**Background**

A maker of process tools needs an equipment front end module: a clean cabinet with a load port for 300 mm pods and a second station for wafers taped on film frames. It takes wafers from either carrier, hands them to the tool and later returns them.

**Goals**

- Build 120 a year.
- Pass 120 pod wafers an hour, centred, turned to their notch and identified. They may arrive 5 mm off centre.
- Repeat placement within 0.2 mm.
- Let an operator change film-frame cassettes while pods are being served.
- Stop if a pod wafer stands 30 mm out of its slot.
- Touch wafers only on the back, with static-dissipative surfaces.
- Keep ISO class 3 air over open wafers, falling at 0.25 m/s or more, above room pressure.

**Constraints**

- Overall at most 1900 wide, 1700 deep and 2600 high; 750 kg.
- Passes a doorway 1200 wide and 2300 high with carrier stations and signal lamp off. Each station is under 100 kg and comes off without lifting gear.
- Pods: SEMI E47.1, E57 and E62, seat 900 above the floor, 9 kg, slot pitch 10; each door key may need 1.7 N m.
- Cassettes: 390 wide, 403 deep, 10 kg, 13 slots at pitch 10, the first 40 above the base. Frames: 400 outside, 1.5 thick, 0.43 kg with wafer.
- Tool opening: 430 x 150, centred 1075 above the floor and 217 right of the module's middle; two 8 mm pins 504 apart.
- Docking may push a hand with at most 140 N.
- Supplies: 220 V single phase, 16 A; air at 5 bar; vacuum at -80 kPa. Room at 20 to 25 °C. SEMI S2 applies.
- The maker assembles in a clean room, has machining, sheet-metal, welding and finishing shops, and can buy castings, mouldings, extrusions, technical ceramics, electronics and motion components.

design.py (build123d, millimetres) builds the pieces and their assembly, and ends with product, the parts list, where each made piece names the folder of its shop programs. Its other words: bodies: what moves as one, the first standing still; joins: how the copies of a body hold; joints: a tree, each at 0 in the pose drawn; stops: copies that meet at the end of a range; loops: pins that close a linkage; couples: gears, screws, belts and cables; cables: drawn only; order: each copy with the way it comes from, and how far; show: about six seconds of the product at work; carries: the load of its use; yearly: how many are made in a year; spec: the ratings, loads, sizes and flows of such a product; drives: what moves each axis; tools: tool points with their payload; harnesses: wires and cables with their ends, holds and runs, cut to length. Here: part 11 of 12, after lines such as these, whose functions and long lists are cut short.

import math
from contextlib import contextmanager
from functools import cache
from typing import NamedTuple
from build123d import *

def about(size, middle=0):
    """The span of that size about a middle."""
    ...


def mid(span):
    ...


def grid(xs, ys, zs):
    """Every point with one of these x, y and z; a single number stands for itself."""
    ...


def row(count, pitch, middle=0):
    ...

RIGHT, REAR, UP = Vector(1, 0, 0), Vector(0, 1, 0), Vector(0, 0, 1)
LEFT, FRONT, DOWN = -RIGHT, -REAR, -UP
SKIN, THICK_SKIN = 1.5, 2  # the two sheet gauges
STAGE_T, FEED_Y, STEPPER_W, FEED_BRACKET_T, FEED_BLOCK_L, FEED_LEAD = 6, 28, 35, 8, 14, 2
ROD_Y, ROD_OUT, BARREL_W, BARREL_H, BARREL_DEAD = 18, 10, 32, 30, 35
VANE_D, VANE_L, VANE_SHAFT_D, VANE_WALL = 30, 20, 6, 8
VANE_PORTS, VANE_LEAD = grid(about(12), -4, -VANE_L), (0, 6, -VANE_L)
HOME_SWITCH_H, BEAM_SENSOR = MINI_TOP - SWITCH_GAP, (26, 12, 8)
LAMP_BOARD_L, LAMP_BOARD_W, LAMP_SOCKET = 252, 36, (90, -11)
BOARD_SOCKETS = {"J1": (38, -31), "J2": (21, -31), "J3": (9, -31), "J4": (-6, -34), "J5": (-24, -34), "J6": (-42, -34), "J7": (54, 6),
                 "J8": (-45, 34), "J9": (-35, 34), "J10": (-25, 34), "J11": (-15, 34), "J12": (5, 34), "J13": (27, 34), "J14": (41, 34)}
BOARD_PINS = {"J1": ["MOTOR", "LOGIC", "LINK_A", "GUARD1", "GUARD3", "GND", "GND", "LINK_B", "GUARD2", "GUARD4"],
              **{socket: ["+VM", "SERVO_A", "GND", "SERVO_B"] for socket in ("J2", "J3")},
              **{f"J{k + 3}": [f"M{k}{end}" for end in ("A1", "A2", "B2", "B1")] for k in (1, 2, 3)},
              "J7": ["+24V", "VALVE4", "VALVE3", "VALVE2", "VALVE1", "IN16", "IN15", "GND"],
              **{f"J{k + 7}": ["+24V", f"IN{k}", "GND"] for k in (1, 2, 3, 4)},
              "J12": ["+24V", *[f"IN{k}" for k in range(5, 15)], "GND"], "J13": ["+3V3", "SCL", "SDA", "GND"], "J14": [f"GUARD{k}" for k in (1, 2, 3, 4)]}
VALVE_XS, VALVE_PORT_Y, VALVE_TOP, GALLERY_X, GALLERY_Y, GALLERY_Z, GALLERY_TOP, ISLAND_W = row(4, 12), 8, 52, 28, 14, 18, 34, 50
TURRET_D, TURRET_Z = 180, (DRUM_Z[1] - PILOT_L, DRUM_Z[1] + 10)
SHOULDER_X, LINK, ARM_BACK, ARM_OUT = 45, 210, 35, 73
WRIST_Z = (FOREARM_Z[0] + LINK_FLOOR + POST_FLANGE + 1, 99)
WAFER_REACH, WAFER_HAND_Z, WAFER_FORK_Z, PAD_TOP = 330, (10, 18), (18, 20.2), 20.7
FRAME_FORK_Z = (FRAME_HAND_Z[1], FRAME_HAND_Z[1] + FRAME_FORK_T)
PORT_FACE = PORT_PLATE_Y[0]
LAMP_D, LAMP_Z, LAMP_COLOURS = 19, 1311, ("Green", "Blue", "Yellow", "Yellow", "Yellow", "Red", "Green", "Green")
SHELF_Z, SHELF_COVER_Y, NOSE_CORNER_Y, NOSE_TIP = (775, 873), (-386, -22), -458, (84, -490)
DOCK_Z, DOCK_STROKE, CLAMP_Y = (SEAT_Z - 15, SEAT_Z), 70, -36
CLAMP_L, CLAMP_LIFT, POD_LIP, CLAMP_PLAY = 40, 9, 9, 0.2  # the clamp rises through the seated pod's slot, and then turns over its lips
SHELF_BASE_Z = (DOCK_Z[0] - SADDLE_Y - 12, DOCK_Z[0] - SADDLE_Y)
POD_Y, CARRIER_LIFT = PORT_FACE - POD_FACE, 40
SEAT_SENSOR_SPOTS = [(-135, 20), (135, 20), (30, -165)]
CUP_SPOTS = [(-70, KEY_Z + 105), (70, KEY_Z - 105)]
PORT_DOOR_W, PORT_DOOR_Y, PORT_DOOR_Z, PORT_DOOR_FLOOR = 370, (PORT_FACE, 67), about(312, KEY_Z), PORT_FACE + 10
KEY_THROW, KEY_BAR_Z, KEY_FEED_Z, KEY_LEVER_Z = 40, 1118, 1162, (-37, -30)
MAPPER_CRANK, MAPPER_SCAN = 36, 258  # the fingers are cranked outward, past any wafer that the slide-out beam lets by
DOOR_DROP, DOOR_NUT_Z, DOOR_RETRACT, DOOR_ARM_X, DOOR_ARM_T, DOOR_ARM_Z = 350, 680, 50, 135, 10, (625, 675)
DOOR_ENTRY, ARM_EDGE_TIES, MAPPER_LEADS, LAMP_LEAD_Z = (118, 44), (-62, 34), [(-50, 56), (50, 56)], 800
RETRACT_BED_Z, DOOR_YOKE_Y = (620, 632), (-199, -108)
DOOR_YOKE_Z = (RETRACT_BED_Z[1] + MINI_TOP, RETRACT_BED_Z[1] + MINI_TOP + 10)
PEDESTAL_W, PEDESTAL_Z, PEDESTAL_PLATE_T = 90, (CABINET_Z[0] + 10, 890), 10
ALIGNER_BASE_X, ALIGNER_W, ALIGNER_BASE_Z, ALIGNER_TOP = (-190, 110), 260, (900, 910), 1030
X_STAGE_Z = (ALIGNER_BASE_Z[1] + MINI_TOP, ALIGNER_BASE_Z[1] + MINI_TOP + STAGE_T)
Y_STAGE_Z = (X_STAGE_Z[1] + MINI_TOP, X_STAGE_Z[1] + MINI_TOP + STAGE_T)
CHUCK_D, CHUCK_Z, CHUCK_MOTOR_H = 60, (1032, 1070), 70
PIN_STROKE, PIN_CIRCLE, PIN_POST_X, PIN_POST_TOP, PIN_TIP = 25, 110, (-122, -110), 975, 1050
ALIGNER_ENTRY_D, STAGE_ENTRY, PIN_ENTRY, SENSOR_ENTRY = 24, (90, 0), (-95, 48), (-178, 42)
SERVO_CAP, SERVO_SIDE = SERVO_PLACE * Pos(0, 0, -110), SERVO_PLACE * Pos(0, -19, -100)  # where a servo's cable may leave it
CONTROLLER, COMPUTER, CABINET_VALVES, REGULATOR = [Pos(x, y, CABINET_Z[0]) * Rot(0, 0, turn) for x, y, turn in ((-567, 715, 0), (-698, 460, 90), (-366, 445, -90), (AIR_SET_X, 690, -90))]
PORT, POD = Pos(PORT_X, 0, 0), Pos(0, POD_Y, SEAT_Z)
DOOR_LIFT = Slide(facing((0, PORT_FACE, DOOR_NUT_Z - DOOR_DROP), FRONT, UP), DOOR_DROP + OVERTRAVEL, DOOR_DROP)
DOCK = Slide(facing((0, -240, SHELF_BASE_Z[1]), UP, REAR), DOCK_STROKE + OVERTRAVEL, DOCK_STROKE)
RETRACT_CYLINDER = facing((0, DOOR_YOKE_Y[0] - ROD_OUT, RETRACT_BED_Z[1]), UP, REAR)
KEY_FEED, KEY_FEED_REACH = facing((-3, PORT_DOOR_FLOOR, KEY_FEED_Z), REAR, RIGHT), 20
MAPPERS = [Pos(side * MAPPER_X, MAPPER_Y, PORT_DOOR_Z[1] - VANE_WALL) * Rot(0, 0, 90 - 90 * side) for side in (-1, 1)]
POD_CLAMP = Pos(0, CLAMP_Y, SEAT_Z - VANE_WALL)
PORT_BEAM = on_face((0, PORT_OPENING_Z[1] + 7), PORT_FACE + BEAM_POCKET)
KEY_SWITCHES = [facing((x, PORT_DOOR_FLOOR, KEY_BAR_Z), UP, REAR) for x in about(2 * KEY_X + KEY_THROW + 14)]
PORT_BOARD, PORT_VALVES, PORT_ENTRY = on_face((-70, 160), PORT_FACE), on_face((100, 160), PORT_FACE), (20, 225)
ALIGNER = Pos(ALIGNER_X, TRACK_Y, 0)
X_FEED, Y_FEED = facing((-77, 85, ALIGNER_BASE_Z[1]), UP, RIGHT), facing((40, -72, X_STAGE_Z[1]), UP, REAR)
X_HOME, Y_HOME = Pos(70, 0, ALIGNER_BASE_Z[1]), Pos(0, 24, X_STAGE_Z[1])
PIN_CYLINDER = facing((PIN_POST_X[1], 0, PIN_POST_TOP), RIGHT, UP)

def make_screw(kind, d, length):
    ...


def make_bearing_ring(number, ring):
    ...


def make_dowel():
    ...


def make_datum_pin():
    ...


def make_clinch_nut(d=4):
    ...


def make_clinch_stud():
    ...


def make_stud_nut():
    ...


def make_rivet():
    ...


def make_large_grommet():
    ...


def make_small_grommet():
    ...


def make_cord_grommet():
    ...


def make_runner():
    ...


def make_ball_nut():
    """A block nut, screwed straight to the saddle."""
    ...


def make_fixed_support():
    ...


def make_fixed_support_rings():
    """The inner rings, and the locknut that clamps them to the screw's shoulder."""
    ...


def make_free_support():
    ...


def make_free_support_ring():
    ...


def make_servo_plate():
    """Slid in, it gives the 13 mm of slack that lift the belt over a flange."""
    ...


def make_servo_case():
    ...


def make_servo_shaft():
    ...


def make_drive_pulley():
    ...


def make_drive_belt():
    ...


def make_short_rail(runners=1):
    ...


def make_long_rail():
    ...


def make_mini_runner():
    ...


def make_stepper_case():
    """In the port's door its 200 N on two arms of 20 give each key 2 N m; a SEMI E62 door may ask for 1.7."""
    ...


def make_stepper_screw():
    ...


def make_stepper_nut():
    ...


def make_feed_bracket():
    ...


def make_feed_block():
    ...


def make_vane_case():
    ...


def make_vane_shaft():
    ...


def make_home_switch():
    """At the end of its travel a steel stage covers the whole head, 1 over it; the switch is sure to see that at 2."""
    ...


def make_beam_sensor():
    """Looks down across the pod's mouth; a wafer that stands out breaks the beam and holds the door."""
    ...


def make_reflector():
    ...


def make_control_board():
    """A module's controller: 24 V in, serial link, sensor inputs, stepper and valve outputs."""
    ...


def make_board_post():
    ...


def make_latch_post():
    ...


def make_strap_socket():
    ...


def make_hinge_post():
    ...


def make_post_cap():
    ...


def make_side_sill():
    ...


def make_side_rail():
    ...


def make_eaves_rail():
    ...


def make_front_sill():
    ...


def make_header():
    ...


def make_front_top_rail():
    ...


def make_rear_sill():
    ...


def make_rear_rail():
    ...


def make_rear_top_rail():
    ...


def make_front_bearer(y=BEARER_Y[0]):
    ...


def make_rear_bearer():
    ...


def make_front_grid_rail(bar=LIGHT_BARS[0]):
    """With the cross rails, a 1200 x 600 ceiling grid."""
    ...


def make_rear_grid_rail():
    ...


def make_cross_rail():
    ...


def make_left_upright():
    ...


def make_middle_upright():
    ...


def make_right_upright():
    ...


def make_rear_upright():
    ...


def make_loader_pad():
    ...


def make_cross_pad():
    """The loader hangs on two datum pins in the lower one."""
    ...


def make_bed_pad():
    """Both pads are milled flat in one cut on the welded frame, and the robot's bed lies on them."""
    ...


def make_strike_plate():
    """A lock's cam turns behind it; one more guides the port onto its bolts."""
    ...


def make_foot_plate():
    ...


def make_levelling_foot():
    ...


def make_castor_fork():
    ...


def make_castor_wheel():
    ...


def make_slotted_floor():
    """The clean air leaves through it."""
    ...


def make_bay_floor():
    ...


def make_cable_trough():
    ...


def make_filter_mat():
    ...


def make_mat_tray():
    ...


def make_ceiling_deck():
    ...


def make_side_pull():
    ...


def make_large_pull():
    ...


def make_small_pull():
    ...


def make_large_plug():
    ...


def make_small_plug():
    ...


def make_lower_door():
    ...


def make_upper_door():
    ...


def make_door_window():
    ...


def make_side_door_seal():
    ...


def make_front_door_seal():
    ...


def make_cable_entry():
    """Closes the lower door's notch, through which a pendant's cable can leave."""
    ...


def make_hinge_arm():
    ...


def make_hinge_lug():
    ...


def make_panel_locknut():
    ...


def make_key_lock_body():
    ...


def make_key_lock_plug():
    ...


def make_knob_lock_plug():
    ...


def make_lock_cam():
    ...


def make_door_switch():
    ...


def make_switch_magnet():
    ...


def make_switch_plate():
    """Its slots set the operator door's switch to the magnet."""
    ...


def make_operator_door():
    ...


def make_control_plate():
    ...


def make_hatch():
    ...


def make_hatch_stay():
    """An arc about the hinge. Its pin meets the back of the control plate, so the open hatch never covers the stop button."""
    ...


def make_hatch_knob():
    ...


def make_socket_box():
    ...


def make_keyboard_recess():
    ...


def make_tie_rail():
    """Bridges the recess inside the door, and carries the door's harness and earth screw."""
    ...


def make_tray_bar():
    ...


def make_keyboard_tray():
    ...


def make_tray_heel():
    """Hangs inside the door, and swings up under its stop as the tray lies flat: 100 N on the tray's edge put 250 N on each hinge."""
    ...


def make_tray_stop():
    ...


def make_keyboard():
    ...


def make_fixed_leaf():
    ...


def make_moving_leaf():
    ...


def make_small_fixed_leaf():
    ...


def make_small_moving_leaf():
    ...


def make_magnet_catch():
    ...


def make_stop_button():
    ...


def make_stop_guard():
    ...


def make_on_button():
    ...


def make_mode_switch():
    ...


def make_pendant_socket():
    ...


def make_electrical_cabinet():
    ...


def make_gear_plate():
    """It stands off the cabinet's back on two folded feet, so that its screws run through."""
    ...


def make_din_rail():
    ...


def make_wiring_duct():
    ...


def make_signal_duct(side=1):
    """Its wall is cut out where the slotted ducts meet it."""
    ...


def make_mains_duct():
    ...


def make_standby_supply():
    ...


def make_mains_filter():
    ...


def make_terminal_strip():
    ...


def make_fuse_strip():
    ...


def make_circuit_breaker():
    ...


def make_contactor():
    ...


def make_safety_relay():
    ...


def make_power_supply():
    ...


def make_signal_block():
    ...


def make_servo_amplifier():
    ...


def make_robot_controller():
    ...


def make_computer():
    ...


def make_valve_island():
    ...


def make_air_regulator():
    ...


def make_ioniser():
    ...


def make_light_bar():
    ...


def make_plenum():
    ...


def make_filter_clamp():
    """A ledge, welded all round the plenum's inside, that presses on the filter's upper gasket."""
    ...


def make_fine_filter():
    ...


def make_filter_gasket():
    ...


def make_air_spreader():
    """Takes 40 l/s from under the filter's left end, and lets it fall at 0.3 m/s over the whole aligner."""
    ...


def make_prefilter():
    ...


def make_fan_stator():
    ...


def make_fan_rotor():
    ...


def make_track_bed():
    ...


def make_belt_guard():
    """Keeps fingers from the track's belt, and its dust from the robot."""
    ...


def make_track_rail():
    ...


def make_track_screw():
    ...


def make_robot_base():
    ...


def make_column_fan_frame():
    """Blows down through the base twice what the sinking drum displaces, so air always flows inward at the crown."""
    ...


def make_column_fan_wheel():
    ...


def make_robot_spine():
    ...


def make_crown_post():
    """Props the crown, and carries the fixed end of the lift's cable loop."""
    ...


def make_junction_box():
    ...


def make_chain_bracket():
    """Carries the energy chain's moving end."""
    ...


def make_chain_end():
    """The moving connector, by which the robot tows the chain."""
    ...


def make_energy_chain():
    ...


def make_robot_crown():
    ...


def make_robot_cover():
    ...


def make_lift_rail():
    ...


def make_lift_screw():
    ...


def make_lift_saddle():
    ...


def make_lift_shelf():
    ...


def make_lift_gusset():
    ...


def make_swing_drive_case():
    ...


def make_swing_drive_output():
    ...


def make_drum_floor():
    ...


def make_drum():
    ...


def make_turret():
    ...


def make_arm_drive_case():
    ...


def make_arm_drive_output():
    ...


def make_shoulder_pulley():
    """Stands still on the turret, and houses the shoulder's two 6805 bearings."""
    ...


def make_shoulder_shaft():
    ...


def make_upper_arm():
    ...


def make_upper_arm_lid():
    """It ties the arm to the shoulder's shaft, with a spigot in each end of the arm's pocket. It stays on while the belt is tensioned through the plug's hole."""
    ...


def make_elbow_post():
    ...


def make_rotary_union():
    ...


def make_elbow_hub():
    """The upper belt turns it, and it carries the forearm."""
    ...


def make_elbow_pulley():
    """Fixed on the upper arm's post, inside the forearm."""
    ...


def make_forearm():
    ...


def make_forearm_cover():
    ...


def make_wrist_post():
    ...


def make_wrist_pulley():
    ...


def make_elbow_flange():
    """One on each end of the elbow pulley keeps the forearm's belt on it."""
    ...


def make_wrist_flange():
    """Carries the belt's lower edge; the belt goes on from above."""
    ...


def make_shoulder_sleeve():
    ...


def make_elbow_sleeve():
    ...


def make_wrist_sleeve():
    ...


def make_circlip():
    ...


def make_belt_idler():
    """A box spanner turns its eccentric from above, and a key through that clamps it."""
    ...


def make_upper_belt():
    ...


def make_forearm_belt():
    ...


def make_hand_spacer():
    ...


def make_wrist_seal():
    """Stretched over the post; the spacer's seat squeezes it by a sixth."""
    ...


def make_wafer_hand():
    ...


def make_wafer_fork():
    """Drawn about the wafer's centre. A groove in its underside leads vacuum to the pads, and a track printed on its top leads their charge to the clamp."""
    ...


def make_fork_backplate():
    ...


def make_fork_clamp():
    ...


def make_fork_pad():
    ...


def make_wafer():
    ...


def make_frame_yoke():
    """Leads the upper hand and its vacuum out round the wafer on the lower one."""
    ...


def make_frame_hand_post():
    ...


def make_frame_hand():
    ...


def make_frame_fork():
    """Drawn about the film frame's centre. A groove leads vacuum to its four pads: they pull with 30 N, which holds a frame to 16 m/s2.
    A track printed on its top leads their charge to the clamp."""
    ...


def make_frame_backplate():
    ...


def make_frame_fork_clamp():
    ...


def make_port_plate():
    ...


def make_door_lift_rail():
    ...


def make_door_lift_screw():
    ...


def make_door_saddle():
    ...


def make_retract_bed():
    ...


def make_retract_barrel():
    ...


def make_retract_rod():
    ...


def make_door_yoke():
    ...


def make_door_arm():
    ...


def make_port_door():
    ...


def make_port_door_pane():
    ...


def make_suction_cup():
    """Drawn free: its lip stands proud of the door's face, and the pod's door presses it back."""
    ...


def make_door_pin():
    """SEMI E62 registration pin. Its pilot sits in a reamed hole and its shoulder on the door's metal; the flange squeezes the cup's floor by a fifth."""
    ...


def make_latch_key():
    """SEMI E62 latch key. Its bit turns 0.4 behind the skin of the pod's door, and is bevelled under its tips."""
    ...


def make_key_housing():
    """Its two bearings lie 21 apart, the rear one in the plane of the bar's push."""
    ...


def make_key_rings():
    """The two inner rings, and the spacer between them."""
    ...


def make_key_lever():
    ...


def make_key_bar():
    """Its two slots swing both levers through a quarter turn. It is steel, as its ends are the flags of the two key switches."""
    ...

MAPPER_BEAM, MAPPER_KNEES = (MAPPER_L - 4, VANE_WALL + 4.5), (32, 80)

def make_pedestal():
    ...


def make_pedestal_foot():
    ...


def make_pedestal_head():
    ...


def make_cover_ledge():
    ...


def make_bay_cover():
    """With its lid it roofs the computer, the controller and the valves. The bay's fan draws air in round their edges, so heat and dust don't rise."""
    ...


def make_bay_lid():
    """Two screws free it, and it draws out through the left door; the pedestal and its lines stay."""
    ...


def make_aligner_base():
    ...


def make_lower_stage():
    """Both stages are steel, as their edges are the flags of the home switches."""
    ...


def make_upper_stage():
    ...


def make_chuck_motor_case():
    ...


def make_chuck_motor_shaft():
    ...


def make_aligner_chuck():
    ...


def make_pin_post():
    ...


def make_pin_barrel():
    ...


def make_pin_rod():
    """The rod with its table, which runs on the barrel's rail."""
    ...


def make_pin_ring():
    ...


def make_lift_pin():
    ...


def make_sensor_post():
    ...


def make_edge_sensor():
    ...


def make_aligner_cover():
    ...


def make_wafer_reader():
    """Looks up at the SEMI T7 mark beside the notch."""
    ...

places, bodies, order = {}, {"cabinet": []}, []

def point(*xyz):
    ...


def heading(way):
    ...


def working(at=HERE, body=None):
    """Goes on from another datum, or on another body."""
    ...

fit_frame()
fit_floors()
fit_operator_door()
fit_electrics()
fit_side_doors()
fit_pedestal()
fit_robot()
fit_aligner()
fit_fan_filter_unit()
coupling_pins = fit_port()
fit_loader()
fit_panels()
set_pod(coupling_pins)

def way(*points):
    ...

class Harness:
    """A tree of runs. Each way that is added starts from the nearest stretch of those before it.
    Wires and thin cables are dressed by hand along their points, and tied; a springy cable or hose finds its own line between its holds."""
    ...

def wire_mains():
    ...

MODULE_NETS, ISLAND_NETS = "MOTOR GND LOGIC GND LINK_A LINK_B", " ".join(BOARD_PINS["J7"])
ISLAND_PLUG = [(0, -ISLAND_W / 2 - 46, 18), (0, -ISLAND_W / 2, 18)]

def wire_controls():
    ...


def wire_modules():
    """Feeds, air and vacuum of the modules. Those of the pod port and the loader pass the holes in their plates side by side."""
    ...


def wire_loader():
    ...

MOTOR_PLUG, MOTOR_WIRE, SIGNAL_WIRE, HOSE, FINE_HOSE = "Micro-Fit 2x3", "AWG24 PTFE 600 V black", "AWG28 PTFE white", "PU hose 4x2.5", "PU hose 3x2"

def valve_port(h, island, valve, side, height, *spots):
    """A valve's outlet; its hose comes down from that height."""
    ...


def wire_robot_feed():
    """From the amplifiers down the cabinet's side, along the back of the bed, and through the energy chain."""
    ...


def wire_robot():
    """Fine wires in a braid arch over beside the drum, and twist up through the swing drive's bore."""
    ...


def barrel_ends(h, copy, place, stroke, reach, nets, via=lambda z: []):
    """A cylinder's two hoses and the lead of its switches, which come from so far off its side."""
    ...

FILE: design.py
def wire_aligner():
    """Hoses rise on the pedestal, and meet the board's wires under the base."""
    side, under, deck = PEDESTAL_W / 2, PEDESTAL_Z[1] - 30, mid(ALIGNER_BASE_Z)
    with Harness("Aligner", "@aligner") as h, working(ALIGNER):
        (x, y, _), (u, v) = CABINET_VALVES.position - ALIGNER.position, STAGE_ENTRY
        hub = h.hold(tuple(point(x, y - VALVE_XS[1], 320)), heading(UP))
        h.lay(hub, *way((x, y - VALVE_XS[1], 365), (side + 5, 0, 440)), *h.ties("Pedestal-1", UP, RIGHT, 5, *grid(side, 0, (490, 620, 750))),
              *way((side + 5, 0, 785), (u, v, under - 30), (u, v, under)))
        vacuum, up, down = (valve_port(h, 1, valve, port, 90, hub) for valve, port in ((1, -1), (3, 1), (3, -1)))
        h.lay(*way((u, v, under - 30), (u - 10, 93, under), (0, 93, under), (PIN_ENTRY[0], 93, under), (*PIN_ENTRY, under), (*PIN_ENTRY, deck)))
        tie = h.ties("Aligner base-1", UP, LEFT, 5, (u + ALIGNER_ENTRY_D / 2, v, deck), taped=True)
        h.lay(*way((u, v, under)), *tie)
        raised, lowered, switches = barrel_ends(h, "Pin barrel-1", PIN_CYLINDER, PIN_STROKE, PIN_ENTRY[1] - BARREL_W / 2, "+24V IN1 IN2")
        with working(X_FEED):
            x_motor = h.end("x", "Stepper case-2", "JST PH 4", " ".join(BOARD_PINS["J4"]), *way((-35, 0, -24), (-34, FEED_Y, -30), (-STEPPER_W / 2, FEED_Y, -30)))
        level, port = X_STAGE_Z[1] + FEED_Y, Y_STAGE_Z[1] + CHUCK_MOTOR_H - 51
        y_motor = h.end("y", "Stepper case-1", "JST PH 4", " ".join(BOARD_PINS["J5"]), *tie, *h.loop(175, *way((96, -4, level + 15), (88, -102, level))), *way((Y_FEED.position.X + STEPPER_W / 2, -102, level)))
        chuck = h.end("chuck", "Chuck motor case-1", "JST PH 8", " ".join(BOARD_PINS["J6"]) + " +24V IN5 IN6 GND", *tie, *h.loop(145, *way((96, 0, 995))), *way((21, 0, 990)))
        h.cable(HOSE, vacuum, h.end("vacuum", "Chuck motor case-1", "fitting", "", *tie, *h.loop(200, *way((96, 4, port), (50, 75, port), (0, 65, port))), *way((0, 21, port))), d=4)
        with working(X_HOME):
            x_home = h.end("x home", "Home switch-1", "lead", "+24V IN4", *tie, *way((27, 0, 8), (20, 28, 6), (0, 28, 6), (0, 12, 6)))
        with working(Y_HOME):
            y_home = h.end("y home", "Home switch-2", "lead", "+24V IN7", *tie, *h.loop(185, *way((97, -22, 14), (70, 34, 14), (0, 36, 6))), *way((0, 12, 6)))
        h.cable(HOSE, up, raised, d=4)
        h.cable(HOSE, down, lowered, d=4)
        h.lay(*way((0, 93, under), (0, 93, 715)))
        for motor, reference, amps in ((x_motor, "J4", 0.7), (y_motor, "J5", 0.7), (chuck, "J6", 1.2)):
            h.wires("AWG24 PTFE black", h.socket(1, reference, 40), motor, amps=amps)
        for end, reference, nets in ((switches, "J8", ""), (switches, "J9", "IN2"), (chuck, "J12", ""), (x_home, "J11", "")):
            h.wires(SIGNAL_WIRE, h.socket(1, reference, 40), end, only=nets)
        h.wires(SIGNAL_WIRE, "J12", y_home)
    with Harness("Edge sensor", "Edge sensor-1") as h, working(ALIGNER):
        x, y = SENSOR_ENTRY
        sensor = h.end("sensor", "Edge sensor-1", "lead", "+24V IN3 GND", *way((34, 108, 735), (-60, 108, 800), (-120, 100, ALIGNER_BASE_Z[0] - 3)),
                       *h.ties("Aligner base-1", LEFT, DOWN, 3, (-145, 100, ALIGNER_BASE_Z[0]), taped=True), *way((x, 100, 893), (x, y, 880), (x, y, 925), (x, 33, 950)),
                       *h.ties("Sensor post-1", UP, REAR, 3, (x, 30, 985), taped=True), *way((x, 33, 1010), (-155, 50, 1048), (-155, 18, 1048)))
        h.cable("3x0.14 cable", h.socket(1, "J10", 55), sensor)


def vane_ends(h, copy, place, nets, start, drop):
    """A rotary actuator's two hoses and the lead of its switches; each comes from the start."""
    with working(place):
        return [h.end(f"{copy} {name}", copy, by, own, *start(*way((x, y, z - drop))), *way((x, y, z)))
                for name, by, own, (x, y, z) in zip(("A", "B", "switches"), ("fitting", "fitting", "lead"), ("", "", nets), (*VANE_PORTS, VANE_LEAD))]


def wire_port_door(h, valves, inputs):
    """An arch follows the right door arm down and back. The lines pass the plate under the arm, and rise into the door."""
    (inner, outer), edge, top = about(DOOR_ARM_T, DOOR_ARM_X), DOOR_ARM_Z[0] - 5.5, KEY_FEED_Z + 23
    arm = h.ties("Door arm-2", DOWN, RIGHT, 7, (outer, mid(DOOR_YOKE_Y), DOOR_YOKE_Z[1] + 8))
    h.lay(*way((153, 2, 400)), *h.ties("Port plate-1", UP, FRONT, 8, (153, PORT_FACE, 475)), *h.loop(458, *way((153, 0, 750), (outer + 7, mid(DOOR_YOKE_Y), 750))), *arm,
          *way((outer + 7, mid(DOOR_YOKE_Y), 580), (DOOR_ARM_X, -110, 590), (DOOR_ARM_X, -85, edge)),
          *[h.hold(tuple(point(DOOR_ARM_X, y, edge)), heading(REAR), tie="Door arm-2") for y in ARM_EDGE_TIES], *way((DOOR_ARM_X - 3, 85, edge), (inner - 8, 80, 670), (inner - 6, 45, 710)),
          *h.ties("Door arm-2", UP, LEFT, 6, *grid(inner, 45, (745, 860))), *way((*DOOR_ENTRY, 900), (*DOOR_ENTRY, 945), (169, 52, 990)),
          *h.ties("Port door-1", UP, LEFT, 6, *grid(PORT_DOOR_W / 2 - 10, 52, (1030, 1145)), taped=True), *way((169, 52, top)))
    middle, *last = h.ties("Port door-1", LEFT, REAR, 4, *grid((40, -20), PORT_DOOR_FLOOR, top + 6), taped=True)
    h.lay(*way((169, 52, top), (110, 38, top), (85, PORT_DOOR_FLOOR + 4, top + 4)), middle, *last)
    h.lay(*arm, *h.loop(268, *way((outer + 8, -156, 578), (70, -95, 580), (62, -140, 615))), *h.ties("Retract bed-1", FRONT, DOWN, 4.5, (40, -185, RETRACT_BED_Z[0])))
    bed = way((40, -185, RETRACT_BED_Z[0] - 4.5))
    h.lay(*bed, *way((42, -205, 613), (75, -215, 610)))
    *ports, switches = barrel_ends(h, "Retract barrel-1", RETRACT_CYLINDER, DOOR_RETRACT, 70, "+24V IN1 IN2", lambda z: [(-75, -22, -6)])
    for side, port in zip((1, -1), ports):
        h.cable(HOSE, valves[1, side], port, d=4)
    h.wires(SIGNAL_WIRE, h.socket(2, "J8", 35), switches)
    h.wires(SIGNAL_WIRE, h.socket(2, "J9", 35), switches, only="IN2")
    chain = [inputs]
    for number, side, start, drop, nets, beam in ((2, 1, way((110, 38, top)), 11, "PARKED IN10 SWUNG IN11", " IN14"), (1, -1, last, 18, "+24V PARKED SWUNG", "")):
        *ports, switches = vane_ends(h, f"Vane case-{number}", MAPPERS[number - 1], nets, lambda spot: (*start, spot), drop)
        (x, y), roof = MAPPER_LEADS[number - 1], PORT_DOOR_Z[1]
        lead = [*start, *way((x + 6, 60, top + 2), (x, y, roof - 18)), h.hold(tuple(point(x, y, roof - 4)), heading(UP), by="glue", on="Port door-1"), *h.loop(68, *way((x, y, roof + 26)))]
        with working(MAPPERS[number - 1]):
            (tip, level), back, crank, finger = MAPPER_BEAM, VANE_WALL + 8.5, side * MAPPER_CRANK, f"Mapper finger-{number}"
            head = h.end(f"head {number}", f"Mapper head-{number}", "lead", "+24V GND" + beam, *lead, *way((8, 0, back + 4)),
                         *h.ties(finger, RIGHT, UP, 1, (24, 0, back)), *way((MAPPER_KNEES[0], 0, back + 1), (MAPPER_KNEES[1], crank, back + 1)), *h.ties(finger, RIGHT, UP, 1, (tip - 16, crank, back)),
                         *way((tip - 6, crank, back + 1.5), (tip, crank + 11 * side, back), (tip, crank + 11 * side, level), (tip, crank + 4 * side, level)))
        for port, valve in zip(ports, (valves[3, 1], valves[3, -1])):
            h.cable(FINE_HOSE, valve, port, d=3)  # the valve has twin fittings
        chain += [switches, head]
    h.wires(SIGNAL_WIRE, inputs, *chain[1::2])  # the two fingers' switches are in series
    (left, floor, z), (right, _, _) = (p.position for p in KEY_SWITCHES)
    latched = h.end("latched", "Home switch-3", "lead", "+24V IN12", *last, *way((-45, floor + 1.5, top + 6)), *h.ties("Port door-1", LEFT, REAR, 1.5, (-120, floor, top + 6), taped=True),
                    *way((left, floor + 1.5, top + 6), *grid(left, floor + 6, (z + 30, z + 12))))
    unlatched = h.end("unlatched", "Home switch-4", "lead", "+24V IN13", *way((right, 49, top), *grid(right, floor + 6, (z + 40, z + 12))))
    for end, net in ((latched, "IN12"), (unlatched, "IN13")):
        h.wires(SIGNAL_WIRE, inputs, end, only=net)
    h.wires(SIGNAL_WIRE, inputs, unlatched, *chain[2:], latched, only="+24V")
    h.wires(SIGNAL_WIRE, *chain[::2], only="GND")
    h.wires(SIGNAL_WIRE, inputs, chain[2], only="IN14")
    for number, (x, z), start in zip((1, 2), CUP_SPOTS, ([*last, *way((-45, 30, top + 3), (-54, 58, top))], way((*DOOR_ENTRY, 945), (105, 55, 965)))):
        h.cable(FINE_HOSE, valves[4, 1], h.end(f"cup {number}", f"Door pin-{number}", "fitting", "", *start, *way((x, 56, z), (x, PORT_FACE + 20, z))), d=3)
    x, z = KEY_FEED.position.X - 42, KEY_FEED_Z + STEPPER_W / 2
    stepper = h.end("keys", "Stepper case-3", "lead", " ".join(BOARD_PINS["J4"]), *last, *way((x + 10, 28, top + 6), (x, 40, z + 13), (x, 40, z)))
    h.wires("AWG24 PTFE black", h.socket(2, "J4", 35), stepper, amps=1.2)


def wire_shelf(h, valves, inputs):
    """On up the plate to the lamps, the access keys and the dock plate."""
    lane, under, middle = 167, SHELF_BASE_Z[0], CLAMP_Y - DOCK_STROKE / 2
    tie = h.ties("Shelf base-1", LEFT, DOWN, 5, (125, middle, under))
    h.lay(*way((153, 2, 380), (lane, 4.5, 430)), *h.ties("Port plate-1", UP, FRONT, 5.5, *grid(lane, PORT_FACE, (470, 600, 730)), taped=True),
          *way((lane, 4.5, 770), (lane - 2, middle, under - 8)), *tie)
    *ports, switches = vane_ends(h, "Clamp barrel-1", POD_CLAMP * Pos(0, 0, VANE_L - CLAMP_L), "+24V IN8 IN9", lambda spot: (*tie, *h.loop(185, spot)), 70)
    for side, port in zip((1, -1), ports):
        h.cable(FINE_HOSE, valves[2, side], port, d=3)
    y, z = CLAMP_Y - VANE_D / 2, DOCK_Z[0] - 3
    h.lay(*tie, *h.loop(210, *way((0, y - 2, 782))), h.hold(tuple(point(0, y - 2, z - 7)), heading(UP), tie="Clamp barrel-1"), *way((0, y - 2, z), (0, -105, z), (50, -105, z)),
          *h.ties("Dock plate-1", FRONT, DOWN, 3, *grid(50, (-160, -280), DOCK_Z[0]), taped=True))
    seats = [h.end(f"seat {k}", f"Seat sensor-{k}", "lead", ("+24V IN5", "+24V SEATED", "SEATED IN6")[k - 1], *way(*via, (u, POD_Y + v + 10, z - 6), (u, POD_Y + v, z - 6), (u, POD_Y + v, z)))
             for k, ((u, v), via) in enumerate(zip(SEAT_SENSOR_SPOTS, (grid((0, -135), -105, z), grid((50, 135), -105, z), grid(50, (-280, -300), z))), 1)]
    h.wires(SIGNAL_WIRE, inputs, switches, *seats[:2], only="+24V")
    h.wires(SIGNAL_WIRE, *seats[1:])  # the first tells that a pod is there, the other two in series that it sits
    for end in (switches, *seats[::2]):
        h.wires(SIGNAL_WIRE, inputs, end, only=" ".join(h.nets[end][1:]))
    keys = h.end("access", "Access keys-1", "lead", "+24V IN3 IN4", *way((lane - 2, middle, under - 8), (160, -110, under - 2)),
                 *h.ties("Shelf base-1", FRONT, DOWN, 2, *grid(160, (-150, -250, -350), under), taped=True), *way((160, -390, under - 2), *grid(0, (-460, NOSE_TIP[1] + SKIN + 2), mid(SHELF_Z))))
    h.wires(SIGNAL_WIRE, h.socket(2, "J10", 35), keys)
    h.wires(SIGNAL_WIRE, h.socket(2, "J11", 35), keys, only="IN4")
    x, y = PORT_DOOR_W / 2 + 19, PORT_FACE - 3
    lamps = h.end("lamps", None, None, " ".join(BOARD_PINS["J13"]), *way((lane, 4.5, 770), (lane - 4, y, LAMP_LEAD_Z), (x, y, LAMP_LEAD_Z)),
                  *h.ties("Port plate-1", UP, FRONT, 3, *grid(x, PORT_FACE, row(3, 170, 1050)), taped=True), *way((x, y, 1258), *grid(LAMP_SOCKET[0], -2, (1258, LAMP_Z - 20))))
    h.words["ends"][lamps] = {"board": "Lamp board-1", "ref": "J1"}
    h.cable("4x0.14 cable", h.socket(2, "J13", 35), lamps)
    _, floor, z = PORT_BEAM.position
    beam = h.end("beam", "Beam sensor-1", "lead", "+24V IN7 GND", *way((LAMP_SOCKET[0], -2, 1258), (65, PORT_FACE - 1.5, 1258)), *h.ties("Port plate-1", LEFT, FRONT, 1.5, (40, PORT_FACE, 1258), taped=True),
                 *way((0, PORT_FACE - 3, 1258), *grid(0, floor - 5, (z + 14, z + BEAM_SENSOR[1] / 2))))
    h.wires(SIGNAL_WIRE, "J11", beam)
    h.wires(SIGNAL_WIRE, inputs, beam, only="IN7")


def wire_port():
    with working(PORT):
        with Harness("Port", "Lamp board-1", "braid") as h:
            z = PORT_BOARD.position.Z + BOARD_SOCKETS["J12"][1]
            h.lay(*way((-115, -33, z), (-15, -33, z), (10, 5, 203)), *h.ties("Port plate-1", RIGHT, FRONT, 5, (70, PORT_FACE, 203), taped=True), *way((153, 3, 203)),
                  *h.ties("Port plate-1", UP, FRONT, 9, (153, PORT_FACE, 310)), *way((153, 2, 400)))
            hub = h.hold(tuple(point(140, -75, PORT_VALVES.position.Z)), heading(LEFT))
            h.lay(*way((153, 2, 265), (172, -50, 225), (174, -75, PORT_VALVES.position.Z)), hub)
            valves = {(valve, side): valve_port(h, 2, valve, side, 85, hub) for valve in (1, 2, 3, 4) for side in (1, -1)[:2 - (valve == 4)]}
            inputs = h.socket(2, "J12", 35)
            wire_port_door(h, valves, inputs)
            wire_shelf(h, valves, inputs)
        with Harness("Port valves", "Valve island-2") as h:
            plug = h.socket(2, "J7", 40)
            with working(PORT_VALVES):
                h.cable("8x0.14 cable", plug, h.end("valves", "Valve island-2", "M12 8", ISLAND_NETS, *way((-70, 6, 48), (-70, -95, 24), (0, -95, 18), ISLAND_PLUG[1])))
        with Harness("Port motors", "Lamp board-1", springy=True, breakout=40) as h:
            lane, y = -157, PORT_FACE - 6
            hub = h.hold(tuple(point(-120, -78, 129)), heading(LEFT))
            h.lay(hub, *way((lane, -78, 129), (lane, y, 240)), *h.ties("Port plate-1", UP, FRONT, 6, *grid(lane, PORT_FACE, row(4, 140, 510)), taped=True), *way((lane, y, 790)))
            x, u, z = (DOOR_LIFT.place * SERVO_CAP).position
            door = h.end("door", "Port servo case-1", "lead", "+VM GND SERVO_A SERVO_B", *way((x, y + 2, 790)), *h.ties("Port plate-1", DOWN, FRONT, 4, *grid(x, PORT_FACE, (730, 610, 490)), taped=True),
                         *way((x, y + 2, z + 70), (x, u, z + 25), (x, u, z)))
            x, u, z = (DOCK.place * SERVO_CAP).position
            dock = h.end("dock", "Dock servo case-1", "lead", "+VM GND SERVO_A SERVO_B", *way((lane, y, 790), (lane + 30, 0, 845), (x, 0, 845)),
                         *h.ties("Shelf base-1", FRONT, UP, 4, (x, -75, SHELF_BASE_Z[1]), taped=True), *way((x, u + 70, SHELF_BASE_Z[1] + 4), (x, u + 25, z), (x, u, z)))
            for motor, reference, amps in ((door, "J2", 3), (dock, "J3", 1)):
                h.cable("4x0.5 screened cable, twisted pairs", h.socket(2, reference, 91, hub), motor, amps)


wire_mains()
wire_controls()
wire_modules()
wire_loader()
wire_robot_feed()
wire_robot()
wire_aligner()
wire_port()


def arm_angle(distance, hand):
    """The shoulder's turn that brings a hand's centre so far from the robot's axis."""
    return round(ARM_BACK + math.degrees(math.asin((distance - hand) / (2 * LINK))), 2)


SERVICE_DOORS = ("operator door", "left lower door", "right lower door")
WAFER_LEVEL = TURRET_Z[1] + WRIST_Z[1] + PAD_TOP
FRAME_LEVEL = TURRET_Z[1] + WRIST_Z[1] + FRAME_FORK_Z[1]


def copies_of(name, piece):
    return [place * piece for place in places[name]]


if __name__ == "__main__":
    assembly = Compound(children=[
        *copies_of("Latch post", make_latch_post()),  # Latch post
        *copies_of("Side sill", make_side_sill()),  # Side sill
        *copies_of("Side rail", make_side_rail()),  # Side rail
        *copies_of("Eaves rail", make_eaves_rail()),  # Eaves rail
        *copies_of("Hinge post", make_hinge_post()),  # Hinge post
        *copies_of("Post cap", make_post_cap()),  # Post cap
        *copies_of("Strike plate", make_strike_plate()),  # Strike plate
        *copies_of("Front sill", make_front_sill()),  # Front sill
        *copies_of("Header", make_header()),  # Header
        *copies_of("Front top rail", make_front_top_rail()),  # Front top rail
        *copies_of("Rear sill", make_rear_sill()),  # Rear sill
        *copies_of("Rear rail", make_rear_rail()),  # Rear rail
        *copies_of("Rear top rail", make_rear_top_rail()),  # Rear top rail
        *copies_of("Front bearer", make_front_bearer()),  # Front bearer
        *copies_of("Rear bearer", make_rear_bearer()),  # Rear bearer
        *copies_of("Front grid rail", make_front_grid_rail()),  # Front grid rail
        *copies_of("Rear grid rail", make_rear_grid_rail()),  # Rear grid rail
        *copies_of("Left upright", make_left_upright()),  # Left upright
        *copies_of("Middle upright", make_middle_upright()),  # Middle upright
        *copies_of("Right upright", make_right_upright()),  # Right upright
        *copies_of("Bed pad", make_bed_pad()),  # Bed pad
        *copies_of("Rear upright", make_rear_upright()),  # Rear upright
        *copies_of("Cross rail", make_cross_rail()),  # Cross rail
        *copies_of("Loader pad", make_loader_pad()),  # Loader pad
        *copies_of("Cross pad", make_cross_pad()),  # Cross pad
        *copies_of("Foot plate", make_foot_plate()),  # Foot plate
        *copies_of("Castor fork", make_castor_fork()),  # Castor fork
        *copies_of("Castor wheel", make_castor_wheel()),  # Castor wheel
        *copies_of("Levelling foot", make_levelling_foot()),  # Levelling foot
        *copies_of("Slotted floor", make_slotted_floor()),  # Slotted floor
        *copies_of("Bay floor", make_bay_floor()),  # Bay floor
        *copies_of("Cable trough", make_cable_trough()),  # Cable trough
        *copies_of("Filter mat", make_filter_mat()),  # Filter mat
        *copies_of("Mat tray", make_mat_tray()),  # Mat tray
        *copies_of("Button screw M5x10", make_screw("Button", 5, 10)),  # Button screw M5x10
        *copies_of("Cap screw M5x40", make_screw("Cap", 5, 40)),  # Cap screw M5x40
        *copies_of("Door switch", make_door_switch()),  # Door switch
        *copies_of("Switch plate", make_switch_plate()),  # Switch plate
        *copies_of("Cap screw M4x12", make_screw("Cap", 4, 12)),  # Cap screw M4x12
        *copies_of("Operator door", make_operator_door()),  # Operator door
        *copies_of("Hinge lug", make_hinge_lug()),  # Hinge lug
        *copies_of("Hinge arm", make_hinge_arm()),  # Hinge arm
        *copies_of("Control plate", make_control_plate()),  # Control plate
        *copies_of("Socket box", make_socket_box()),  # Socket box
        *copies_of("Keyboard recess", make_keyboard_recess()),  # Keyboard recess
        *copies_of("Tray bar", make_tray_bar()),  # Tray bar
        *copies_of("Tray stop", make_tray_stop()),  # Tray stop
        *copies_of("Tie rail", make_tie_rail()),  # Tie rail
        *copies_of("Cord grommet", make_cord_grommet()),  # Cord grommet
        *copies_of("Switch magnet", make_switch_magnet()),  # Switch magnet
        *copies_of("Magnet catch", make_magnet_catch()),  # Magnet catch
        *copies_of("Button screw M3x6", make_screw("Button", 3, 6)),  # Button screw M3x6
        *copies_of("Pendant socket", make_pendant_socket()),  # Pendant socket
        *copies_of("Panel locknut", make_panel_locknut()),  # Panel locknut
        *copies_of("Stop guard", make_stop_guard()),  # Stop guard
        *copies_of("Stop button", make_stop_button()),  # Stop button
        *copies_of("On button", make_on_button()),  # On button
        *copies_of("Off button", make_on_button()),  # Off button
        *copies_of("Reset button", make_on_button()),  # Reset button
        *copies_of("Light button", make_on_button()),  # Light button
        *copies_of("Mode switch", make_mode_switch()),  # Mode switch
        *copies_of("Hatch", make_hatch()),  # Hatch
        *copies_of("Hatch stay", make_hatch_stay()),  # Hatch stay
        *copies_of("Dowel", make_dowel()),  # Dowel
        *copies_of("Hatch knob", make_hatch_knob()),  # Hatch knob
        *copies_of("Button screw M4x8", make_screw("Button", 4, 8)),  # Button screw M4x8
        *copies_of("Small fixed leaf", make_small_fixed_leaf()),  # Small fixed leaf
        *copies_of("Small moving leaf", make_small_moving_leaf()),  # Small moving leaf
        *copies_of("Button screw M2.5x4", make_screw("Button", 2.5, 4)),  # Button screw M2.5x4
        *copies_of("Keyboard tray", make_keyboard_tray()),  # Keyboard tray
        *copies_of("Tray heel", make_tray_heel()),  # Tray heel
        *copies_of("Clinch stud", make_clinch_stud()),  # Clinch stud
        *copies_of("Tray pull", make_large_pull()),  # Tray pull
        *copies_of("Fixed leaf", make_fixed_leaf()),  # Fixed leaf
        *copies_of("Moving leaf", make_moving_leaf()),  # Moving leaf
        *copies_of("Stud nut", make_stud_nut()),  # Stud nut
        *copies_of("Keyboard", make_keyboard()),  # Keyboard
        *copies_of("Large pull", make_large_pull()),  # Large pull
        *copies_of("Front door seal", make_front_door_seal()),  # Front door seal
        *copies_of("Key lock body", make_key_lock_body()),  # Key lock body
        *copies_of("Key lock plug", make_key_lock_plug()),  # Key lock plug
        *copies_of("Lock cam", make_lock_cam()),  # Lock cam
        *copies_of("Electrical cabinet", make_electrical_cabinet()),  # Electrical cabinet
        *copies_of("Gear plate", make_gear_plate()),  # Gear plate
        *copies_of("Din rail", make_din_rail()),  # Din rail
        *copies_of("Terminal strip", make_terminal_strip()),  # Terminal strip
        *copies_of("Mains filter", make_mains_filter()),  # Mains filter
        *copies_of("Contactor", make_contactor()),  # Contactor
        *copies_of("Circuit breaker", make_circuit_breaker()),  # Circuit breaker
        *copies_of("Standby supply", make_standby_supply()),  # Standby supply
        *copies_of("Safety relay", make_safety_relay()),  # Safety relay
        *copies_of("Signal block", make_signal_block()),  # Signal block
        *copies_of("Power supply", make_power_supply()),  # Power supply
        *copies_of("Fuse strip", make_fuse_strip()),  # Fuse strip
        *copies_of("Servo amplifier", make_servo_amplifier()),  # Servo amplifier
        *copies_of("Button screw M4x10", make_screw("Button", 4, 10)),  # Button screw M4x10
        *copies_of("Signal duct", make_signal_duct()),  # Signal duct
        *copies_of("Mains duct", make_mains_duct()),  # Mains duct
        *copies_of("Wiring duct", make_wiring_duct()),  # Wiring duct
        *copies_of("Large grommet", make_large_grommet()),  # Large grommet
        *copies_of("Small grommet", make_small_grommet()),  # Small grommet
        *copies_of("Robot controller", make_robot_controller()),  # Robot controller
        *copies_of("Computer", make_computer()),  # Computer
        *copies_of("Valve island", make_valve_island()),  # Valve island
        *copies_of("Air regulator", make_air_regulator()),  # Air regulator
        *copies_of("Cap screw M4x16", make_screw("Cap", 4, 16)),  # Cap screw M4x16
        *copies_of("Ioniser", make_ioniser()),  # Ioniser
        *copies_of("Light bar", make_light_bar()),  # Light bar
        *copies_of("Cable entry", make_cable_entry()),  # Cable entry
        *copies_of("Strap socket", make_strap_socket()),  # Strap socket

        *copies_of("Lower door", make_lower_door()),  # Lower door
        *copies_of("Door window", make_door_window()),  # Door window
        *copies_of("Side pull", make_side_pull()),  # Side pull
        *copies_of("Small pull", make_small_pull()),  # Small pull
        *copies_of("Large plug", make_large_plug()),  # Large plug
        *copies_of("Small plug", make_small_plug()),  # Small plug
        *copies_of("Side door seal", make_side_door_seal()),  # Side door seal
        *copies_of("Upper door", make_upper_door()),  # Upper door
        *copies_of("Knob lock body", make_key_lock_body()),  # Knob lock body
        *copies_of("Knob lock plug", make_knob_lock_plug()),  # Knob lock plug
        *copies_of("Pedestal", make_pedestal()),  # Pedestal
        *copies_of("Bay cover", make_bay_cover()),  # Bay cover
        *copies_of("Bay lid", make_bay_lid()),  # Bay lid
        *copies_of("Cover ledge", make_cover_ledge()),  # Cover ledge
        *copies_of("Pedestal foot", make_pedestal_foot()),  # Pedestal foot
        *copies_of("Pedestal head", make_pedestal_head()),  # Pedestal head
        *copies_of("Cap screw M6x25", make_screw("Cap", 6, 25)),  # Cap screw M6x25
        *copies_of("Track bed", make_track_bed()),  # Track bed
        *copies_of("Track rail", make_track_rail()),  # Track rail
        *copies_of("Runner", make_runner()),  # Runner
        *copies_of("Track screw", make_track_screw()),  # Track screw
        *copies_of("Track nut", make_ball_nut()),  # Track nut
        *copies_of("Fixed support", make_fixed_support()),  # Fixed support
        *copies_of("Fixed support rings", make_fixed_support_rings()),  # Fixed support rings
        *copies_of("Free support", make_free_support()),  # Free support
        *copies_of("Free support ring", make_free_support_ring()),  # Free support ring
        *copies_of("Servo plate", make_servo_plate()),  # Servo plate
        *copies_of("Servo case", make_servo_case()),  # Servo case
        *copies_of("Servo shaft", make_servo_shaft()),  # Servo shaft
        *copies_of("Drive pulley", make_drive_pulley()),  # Drive pulley
        *copies_of("Set screw M4x6", make_screw("Set", 4, 6)),  # Set screw M4x6
        *copies_of("Drive belt", make_drive_belt()),  # Drive belt
        *copies_of("Belt guard", make_belt_guard()),  # Belt guard
        *copies_of("Robot base", make_robot_base()),  # Robot base
        *copies_of("Cap screw M4x30", make_screw("Cap", 4, 30)),  # Cap screw M4x30
        *copies_of("Column fan frame", make_column_fan_frame()),  # Column fan frame
        *copies_of("Column fan wheel", make_column_fan_wheel()),  # Column fan wheel
        *copies_of("Robot spine", make_robot_spine()),  # Robot spine
        *copies_of("Lift rail", make_lift_rail()),  # Lift rail
        *copies_of("Lift screw", make_lift_screw()),  # Lift screw
        *copies_of("Lift nut", make_ball_nut()),  # Lift nut
        *copies_of("Lift saddle", make_lift_saddle()),  # Lift saddle
        *copies_of("Lift shelf", make_lift_shelf()),  # Lift shelf
        *copies_of("Lift gusset", make_lift_gusset()),  # Lift gusset
        *copies_of("Cap screw M5x16", make_screw("Cap", 5, 16)),  # Cap screw M5x16
        *copies_of("Swing drive case", make_swing_drive_case()),  # Swing drive case
        *copies_of("Swing drive output", make_swing_drive_output()),  # Swing drive output
        *copies_of("Crown post", make_crown_post()),  # Crown post
        *copies_of("Junction box", make_junction_box()),  # Junction box
        *copies_of("Chain bracket", make_chain_bracket()),  # Chain bracket
        *copies_of("Drum", make_drum()),  # Drum
        *copies_of("Drum floor", make_drum_floor()),  # Drum floor
        *copies_of("Cap screw M5x20", make_screw("Cap", 5, 20)),  # Cap screw M5x20
        *copies_of("Robot crown", make_robot_crown()),  # Robot crown
        *copies_of("Sunk screw M5x20", make_screw("Sunk", 5, 20)),  # Sunk screw M5x20
        *copies_of("Turret", make_turret()),  # Turret
        *copies_of("Arm drive case", make_arm_drive_case()),  # Arm drive case
        *copies_of("Arm drive output", make_arm_drive_output()),  # Arm drive output
        *copies_of("Cap screw M3x12", make_screw("Cap", 3, 12)),  # Cap screw M3x12
        *copies_of("Robot cover", make_robot_cover()),  # Robot cover
        *copies_of("Shoulder pulley", make_shoulder_pulley()),  # Shoulder pulley
        *copies_of("Bearing 6805 inner", make_bearing_ring(6805, "inner")),  # Bearing 6805 inner
        *copies_of("Bearing 6805 outer", make_bearing_ring(6805, "outer")),  # Bearing 6805 outer
        *copies_of("Shoulder sleeve", make_shoulder_sleeve()),  # Shoulder sleeve
        *copies_of("Shoulder shaft", make_shoulder_shaft()),  # Shoulder shaft
        *copies_of("Upper arm", make_upper_arm()),  # Upper arm
        *copies_of("Elbow post", make_elbow_post()),  # Elbow post
        *copies_of("Sunk screw M4x10", make_screw("Sunk", 4, 10)),  # Sunk screw M4x10
        *copies_of("Elbow hub", make_elbow_hub()),  # Elbow hub
        *copies_of("Bearing 6802 inner", make_bearing_ring(6802, "inner")),  # Bearing 6802 inner
        *copies_of("Bearing 6802 outer", make_bearing_ring(6802, "outer")),  # Bearing 6802 outer
        *copies_of("Elbow sleeve", make_elbow_sleeve()),  # Elbow sleeve
        *copies_of("Circlip", make_circlip()),  # Circlip
        *copies_of("Upper belt", make_upper_belt()),  # Upper belt
        *copies_of("Belt idler", make_belt_idler()),  # Belt idler
        *copies_of("Upper arm lid", make_upper_arm_lid()),  # Upper arm lid
        *copies_of("Cap screw M4x70", make_screw("Cap", 4, 70)),  # Cap screw M4x70
        *copies_of("Forearm", make_forearm()),  # Forearm
        *copies_of("Wrist post", make_wrist_post()),  # Wrist post
        *copies_of("Elbow pulley", make_elbow_pulley()),  # Elbow pulley
        *copies_of("Elbow flange", make_elbow_flange()),  # Elbow flange
        *copies_of("Set screw M3x4", make_screw("Set", 3, 4)),  # Set screw M3x4
        *copies_of("Wrist pulley", make_wrist_pulley()),  # Wrist pulley
        *copies_of("Wrist sleeve", make_wrist_sleeve()),  # Wrist sleeve
        *copies_of("Wrist flange", make_wrist_flange()),  # Wrist flange
        *copies_of("Forearm belt", make_forearm_belt()),  # Forearm belt
        *copies_of("Rotary union", make_rotary_union()),  # Rotary union
        *copies_of("Forearm cover", make_forearm_cover()),  # Forearm cover
        *copies_of("Wrist seal", make_wrist_seal()),  # Wrist seal
        *copies_of("Frame yoke", make_frame_yoke()),  # Frame yoke
        *copies_of("Cap screw M3x10", make_screw("Cap", 3, 10)),  # Cap screw M3x10
        *copies_of("Hand spacer", make_hand_spacer()),  # Hand spacer
        *copies_of("Wafer hand", make_wafer_hand()),  # Wafer hand
        *copies_of("Cap screw M3x20", make_screw("Cap", 3, 20)),  # Cap screw M3x20
        *copies_of("Wafer fork", make_wafer_fork()),  # Wafer fork
        *copies_of("Fork backplate", make_fork_backplate()),  # Fork backplate
        *copies_of("Fork pad", make_fork_pad()),  # Fork pad
        *copies_of("Fork clamp", make_fork_clamp()),  # Fork clamp
        *copies_of("Button screw M3x10", make_screw("Button", 3, 10)),  # Button screw M3x10
        *copies_of("Wafer", make_wafer()),  # Wafer
        *copies_of("Frame hand post", make_frame_hand_post()),  # Frame hand post
        *copies_of("Frame hand", make_frame_hand()),  # Frame hand
        *copies_of("Frame fork", make_frame_fork()),  # Frame fork
        *copies_of("Frame backplate", make_frame_backplate()),  # Frame backplate
        *copies_of("Frame fork clamp", make_frame_fork_clamp()),  # Frame fork clamp
        *copies_of("Cap screw M6x16", make_screw("Cap", 6, 16)),  # Cap screw M6x16
        *copies_of("Energy chain", make_energy_chain()),  # Energy chain
        *copies_of("Rivet", make_rivet()),  # Rivet
        *copies_of("Chain end", make_chain_end()),  # Chain end
        *copies_of("Board post", make_board_post()),  # Board post
        *copies_of("Control board", make_control_board()),  # Control board
        *copies_of("Aligner base", make_aligner_base()),  # Aligner base
        *copies_of("Short rail", make_short_rail()),  # Short rail
        *copies_of("Mini runner", make_mini_runner()),  # Mini runner
        *copies_of("Home switch", make_home_switch()),  # Home switch
        *copies_of("Lower stage", make_lower_stage()),  # Lower stage
        *copies_of("Upper stage", make_upper_stage()),  # Upper stage
        *copies_of("Chuck motor case", make_chuck_motor_case()),  # Chuck motor case
        *copies_of("Chuck motor shaft", make_chuck_motor_shaft()),  # Chuck motor shaft
        *copies_of("Sunk screw M3x12", make_screw("Sunk", 3, 12)),  # Sunk screw M3x12
        *copies_of("Stepper case", make_stepper_case()),  # Stepper case
        *copies_of("Stepper screw", make_stepper_screw()),  # Stepper screw
        *copies_of("Feed bracket", make_feed_bracket()),  # Feed bracket
        *copies_of("Feed block", make_feed_block()),  # Feed block
        *copies_of("Stepper nut", make_stepper_nut()),  # Stepper nut
        *copies_of("Pin post", make_pin_post()),  # Pin post
        *copies_of("Pin barrel", make_pin_barrel()),  # Pin barrel
        *copies_of("Pin rod", make_pin_rod()),  # Pin rod
        *copies_of("Pin ring", make_pin_ring()),  # Pin ring
        *copies_of("Lift pin", make_lift_pin()),  # Lift pin
        *copies_of("Sensor post", make_sensor_post()),  # Sensor post
        *copies_of("Aligner cover", make_aligner_cover()),  # Aligner cover
        *copies_of("Wafer reader", make_wafer_reader()),  # Wafer reader
        *copies_of("Aligner chuck", make_aligner_chuck()),  # Aligner chuck
        *copies_of("Edge sensor", make_edge_sensor()),  # Edge sensor
        *copies_of("Air spreader", make_air_spreader()),  # Air spreader
        *copies_of("Ceiling deck", make_ceiling_deck()),  # Ceiling deck
        *copies_of("Filter gasket", make_filter_gasket()),  # Filter gasket
        *copies_of("Fine filter", make_fine_filter()),  # Fine filter
        *copies_of("Plenum", make_plenum()),  # Plenum
        *copies_of("Filter clamp", make_filter_clamp()),  # Filter clamp
        *copies_of("Clinch nut", make_clinch_nut()),  # Clinch nut
        *copies_of("Fan stator", make_fan_stator()),  # Fan stator
        *copies_of("Fan rotor", make_fan_rotor()),  # Fan rotor
        *copies_of("Prefilter", make_prefilter()),  # Prefilter
        *copies_of("Datum pin", make_datum_pin()),  # Datum pin
        *copies_of("Port plate", make_port_plate()),  # Port plate
        *copies_of("Beam sensor", make_beam_sensor()),  # Beam sensor
        *copies_of("Reflector", make_reflector()),  # Reflector
        *copies_of("Door lift rail", make_door_lift_rail()),  # Door lift rail
        *copies_of("Door lift screw", make_door_lift_screw()),  # Door lift screw
        *copies_of("Door lift nut", make_ball_nut()),  # Door lift nut
        *copies_of("Port servo case", make_servo_case()),  # Port servo case
        *copies_of("Port servo shaft", make_servo_shaft()),  # Port servo shaft
        *copies_of("Retract bed", make_retract_bed()),  # Retract bed
        *copies_of("Long rail", make_long_rail()),  # Long rail
        *copies_of("Door saddle", make_door_saddle()),  # Door saddle
        *copies_of("Retract barrel", make_retract_barrel()),  # Retract barrel
        *copies_of("Retract rod", make_retract_rod()),  # Retract rod
        *copies_of("Door yoke", make_door_yoke()),  # Door yoke
        *copies_of("Door arm", make_door_arm()),  # Door arm
        *copies_of("Port door", make_port_door()),  # Port door
        *copies_of("Port door pane", make_port_door_pane()),  # Port door pane
        *copies_of("Suction cup", make_suction_cup()),  # Suction cup
        *copies_of("Door pin", make_door_pin()),  # Door pin
        *copies_of("Latch key", make_latch_key()),  # Latch key
        *copies_of("Key housing", make_key_housing()),  # Key housing
        *copies_of("Key rings", make_key_rings()),  # Key rings
        *copies_of("Key lever", make_key_lever()),  # Key lever
        *copies_of("Key bar", make_key_bar()),  # Key bar
        *copies_of("Vane case", make_vane_case()),  # Vane case
        *copies_of("Vane shaft", make_vane_shaft()),  # Vane shaft
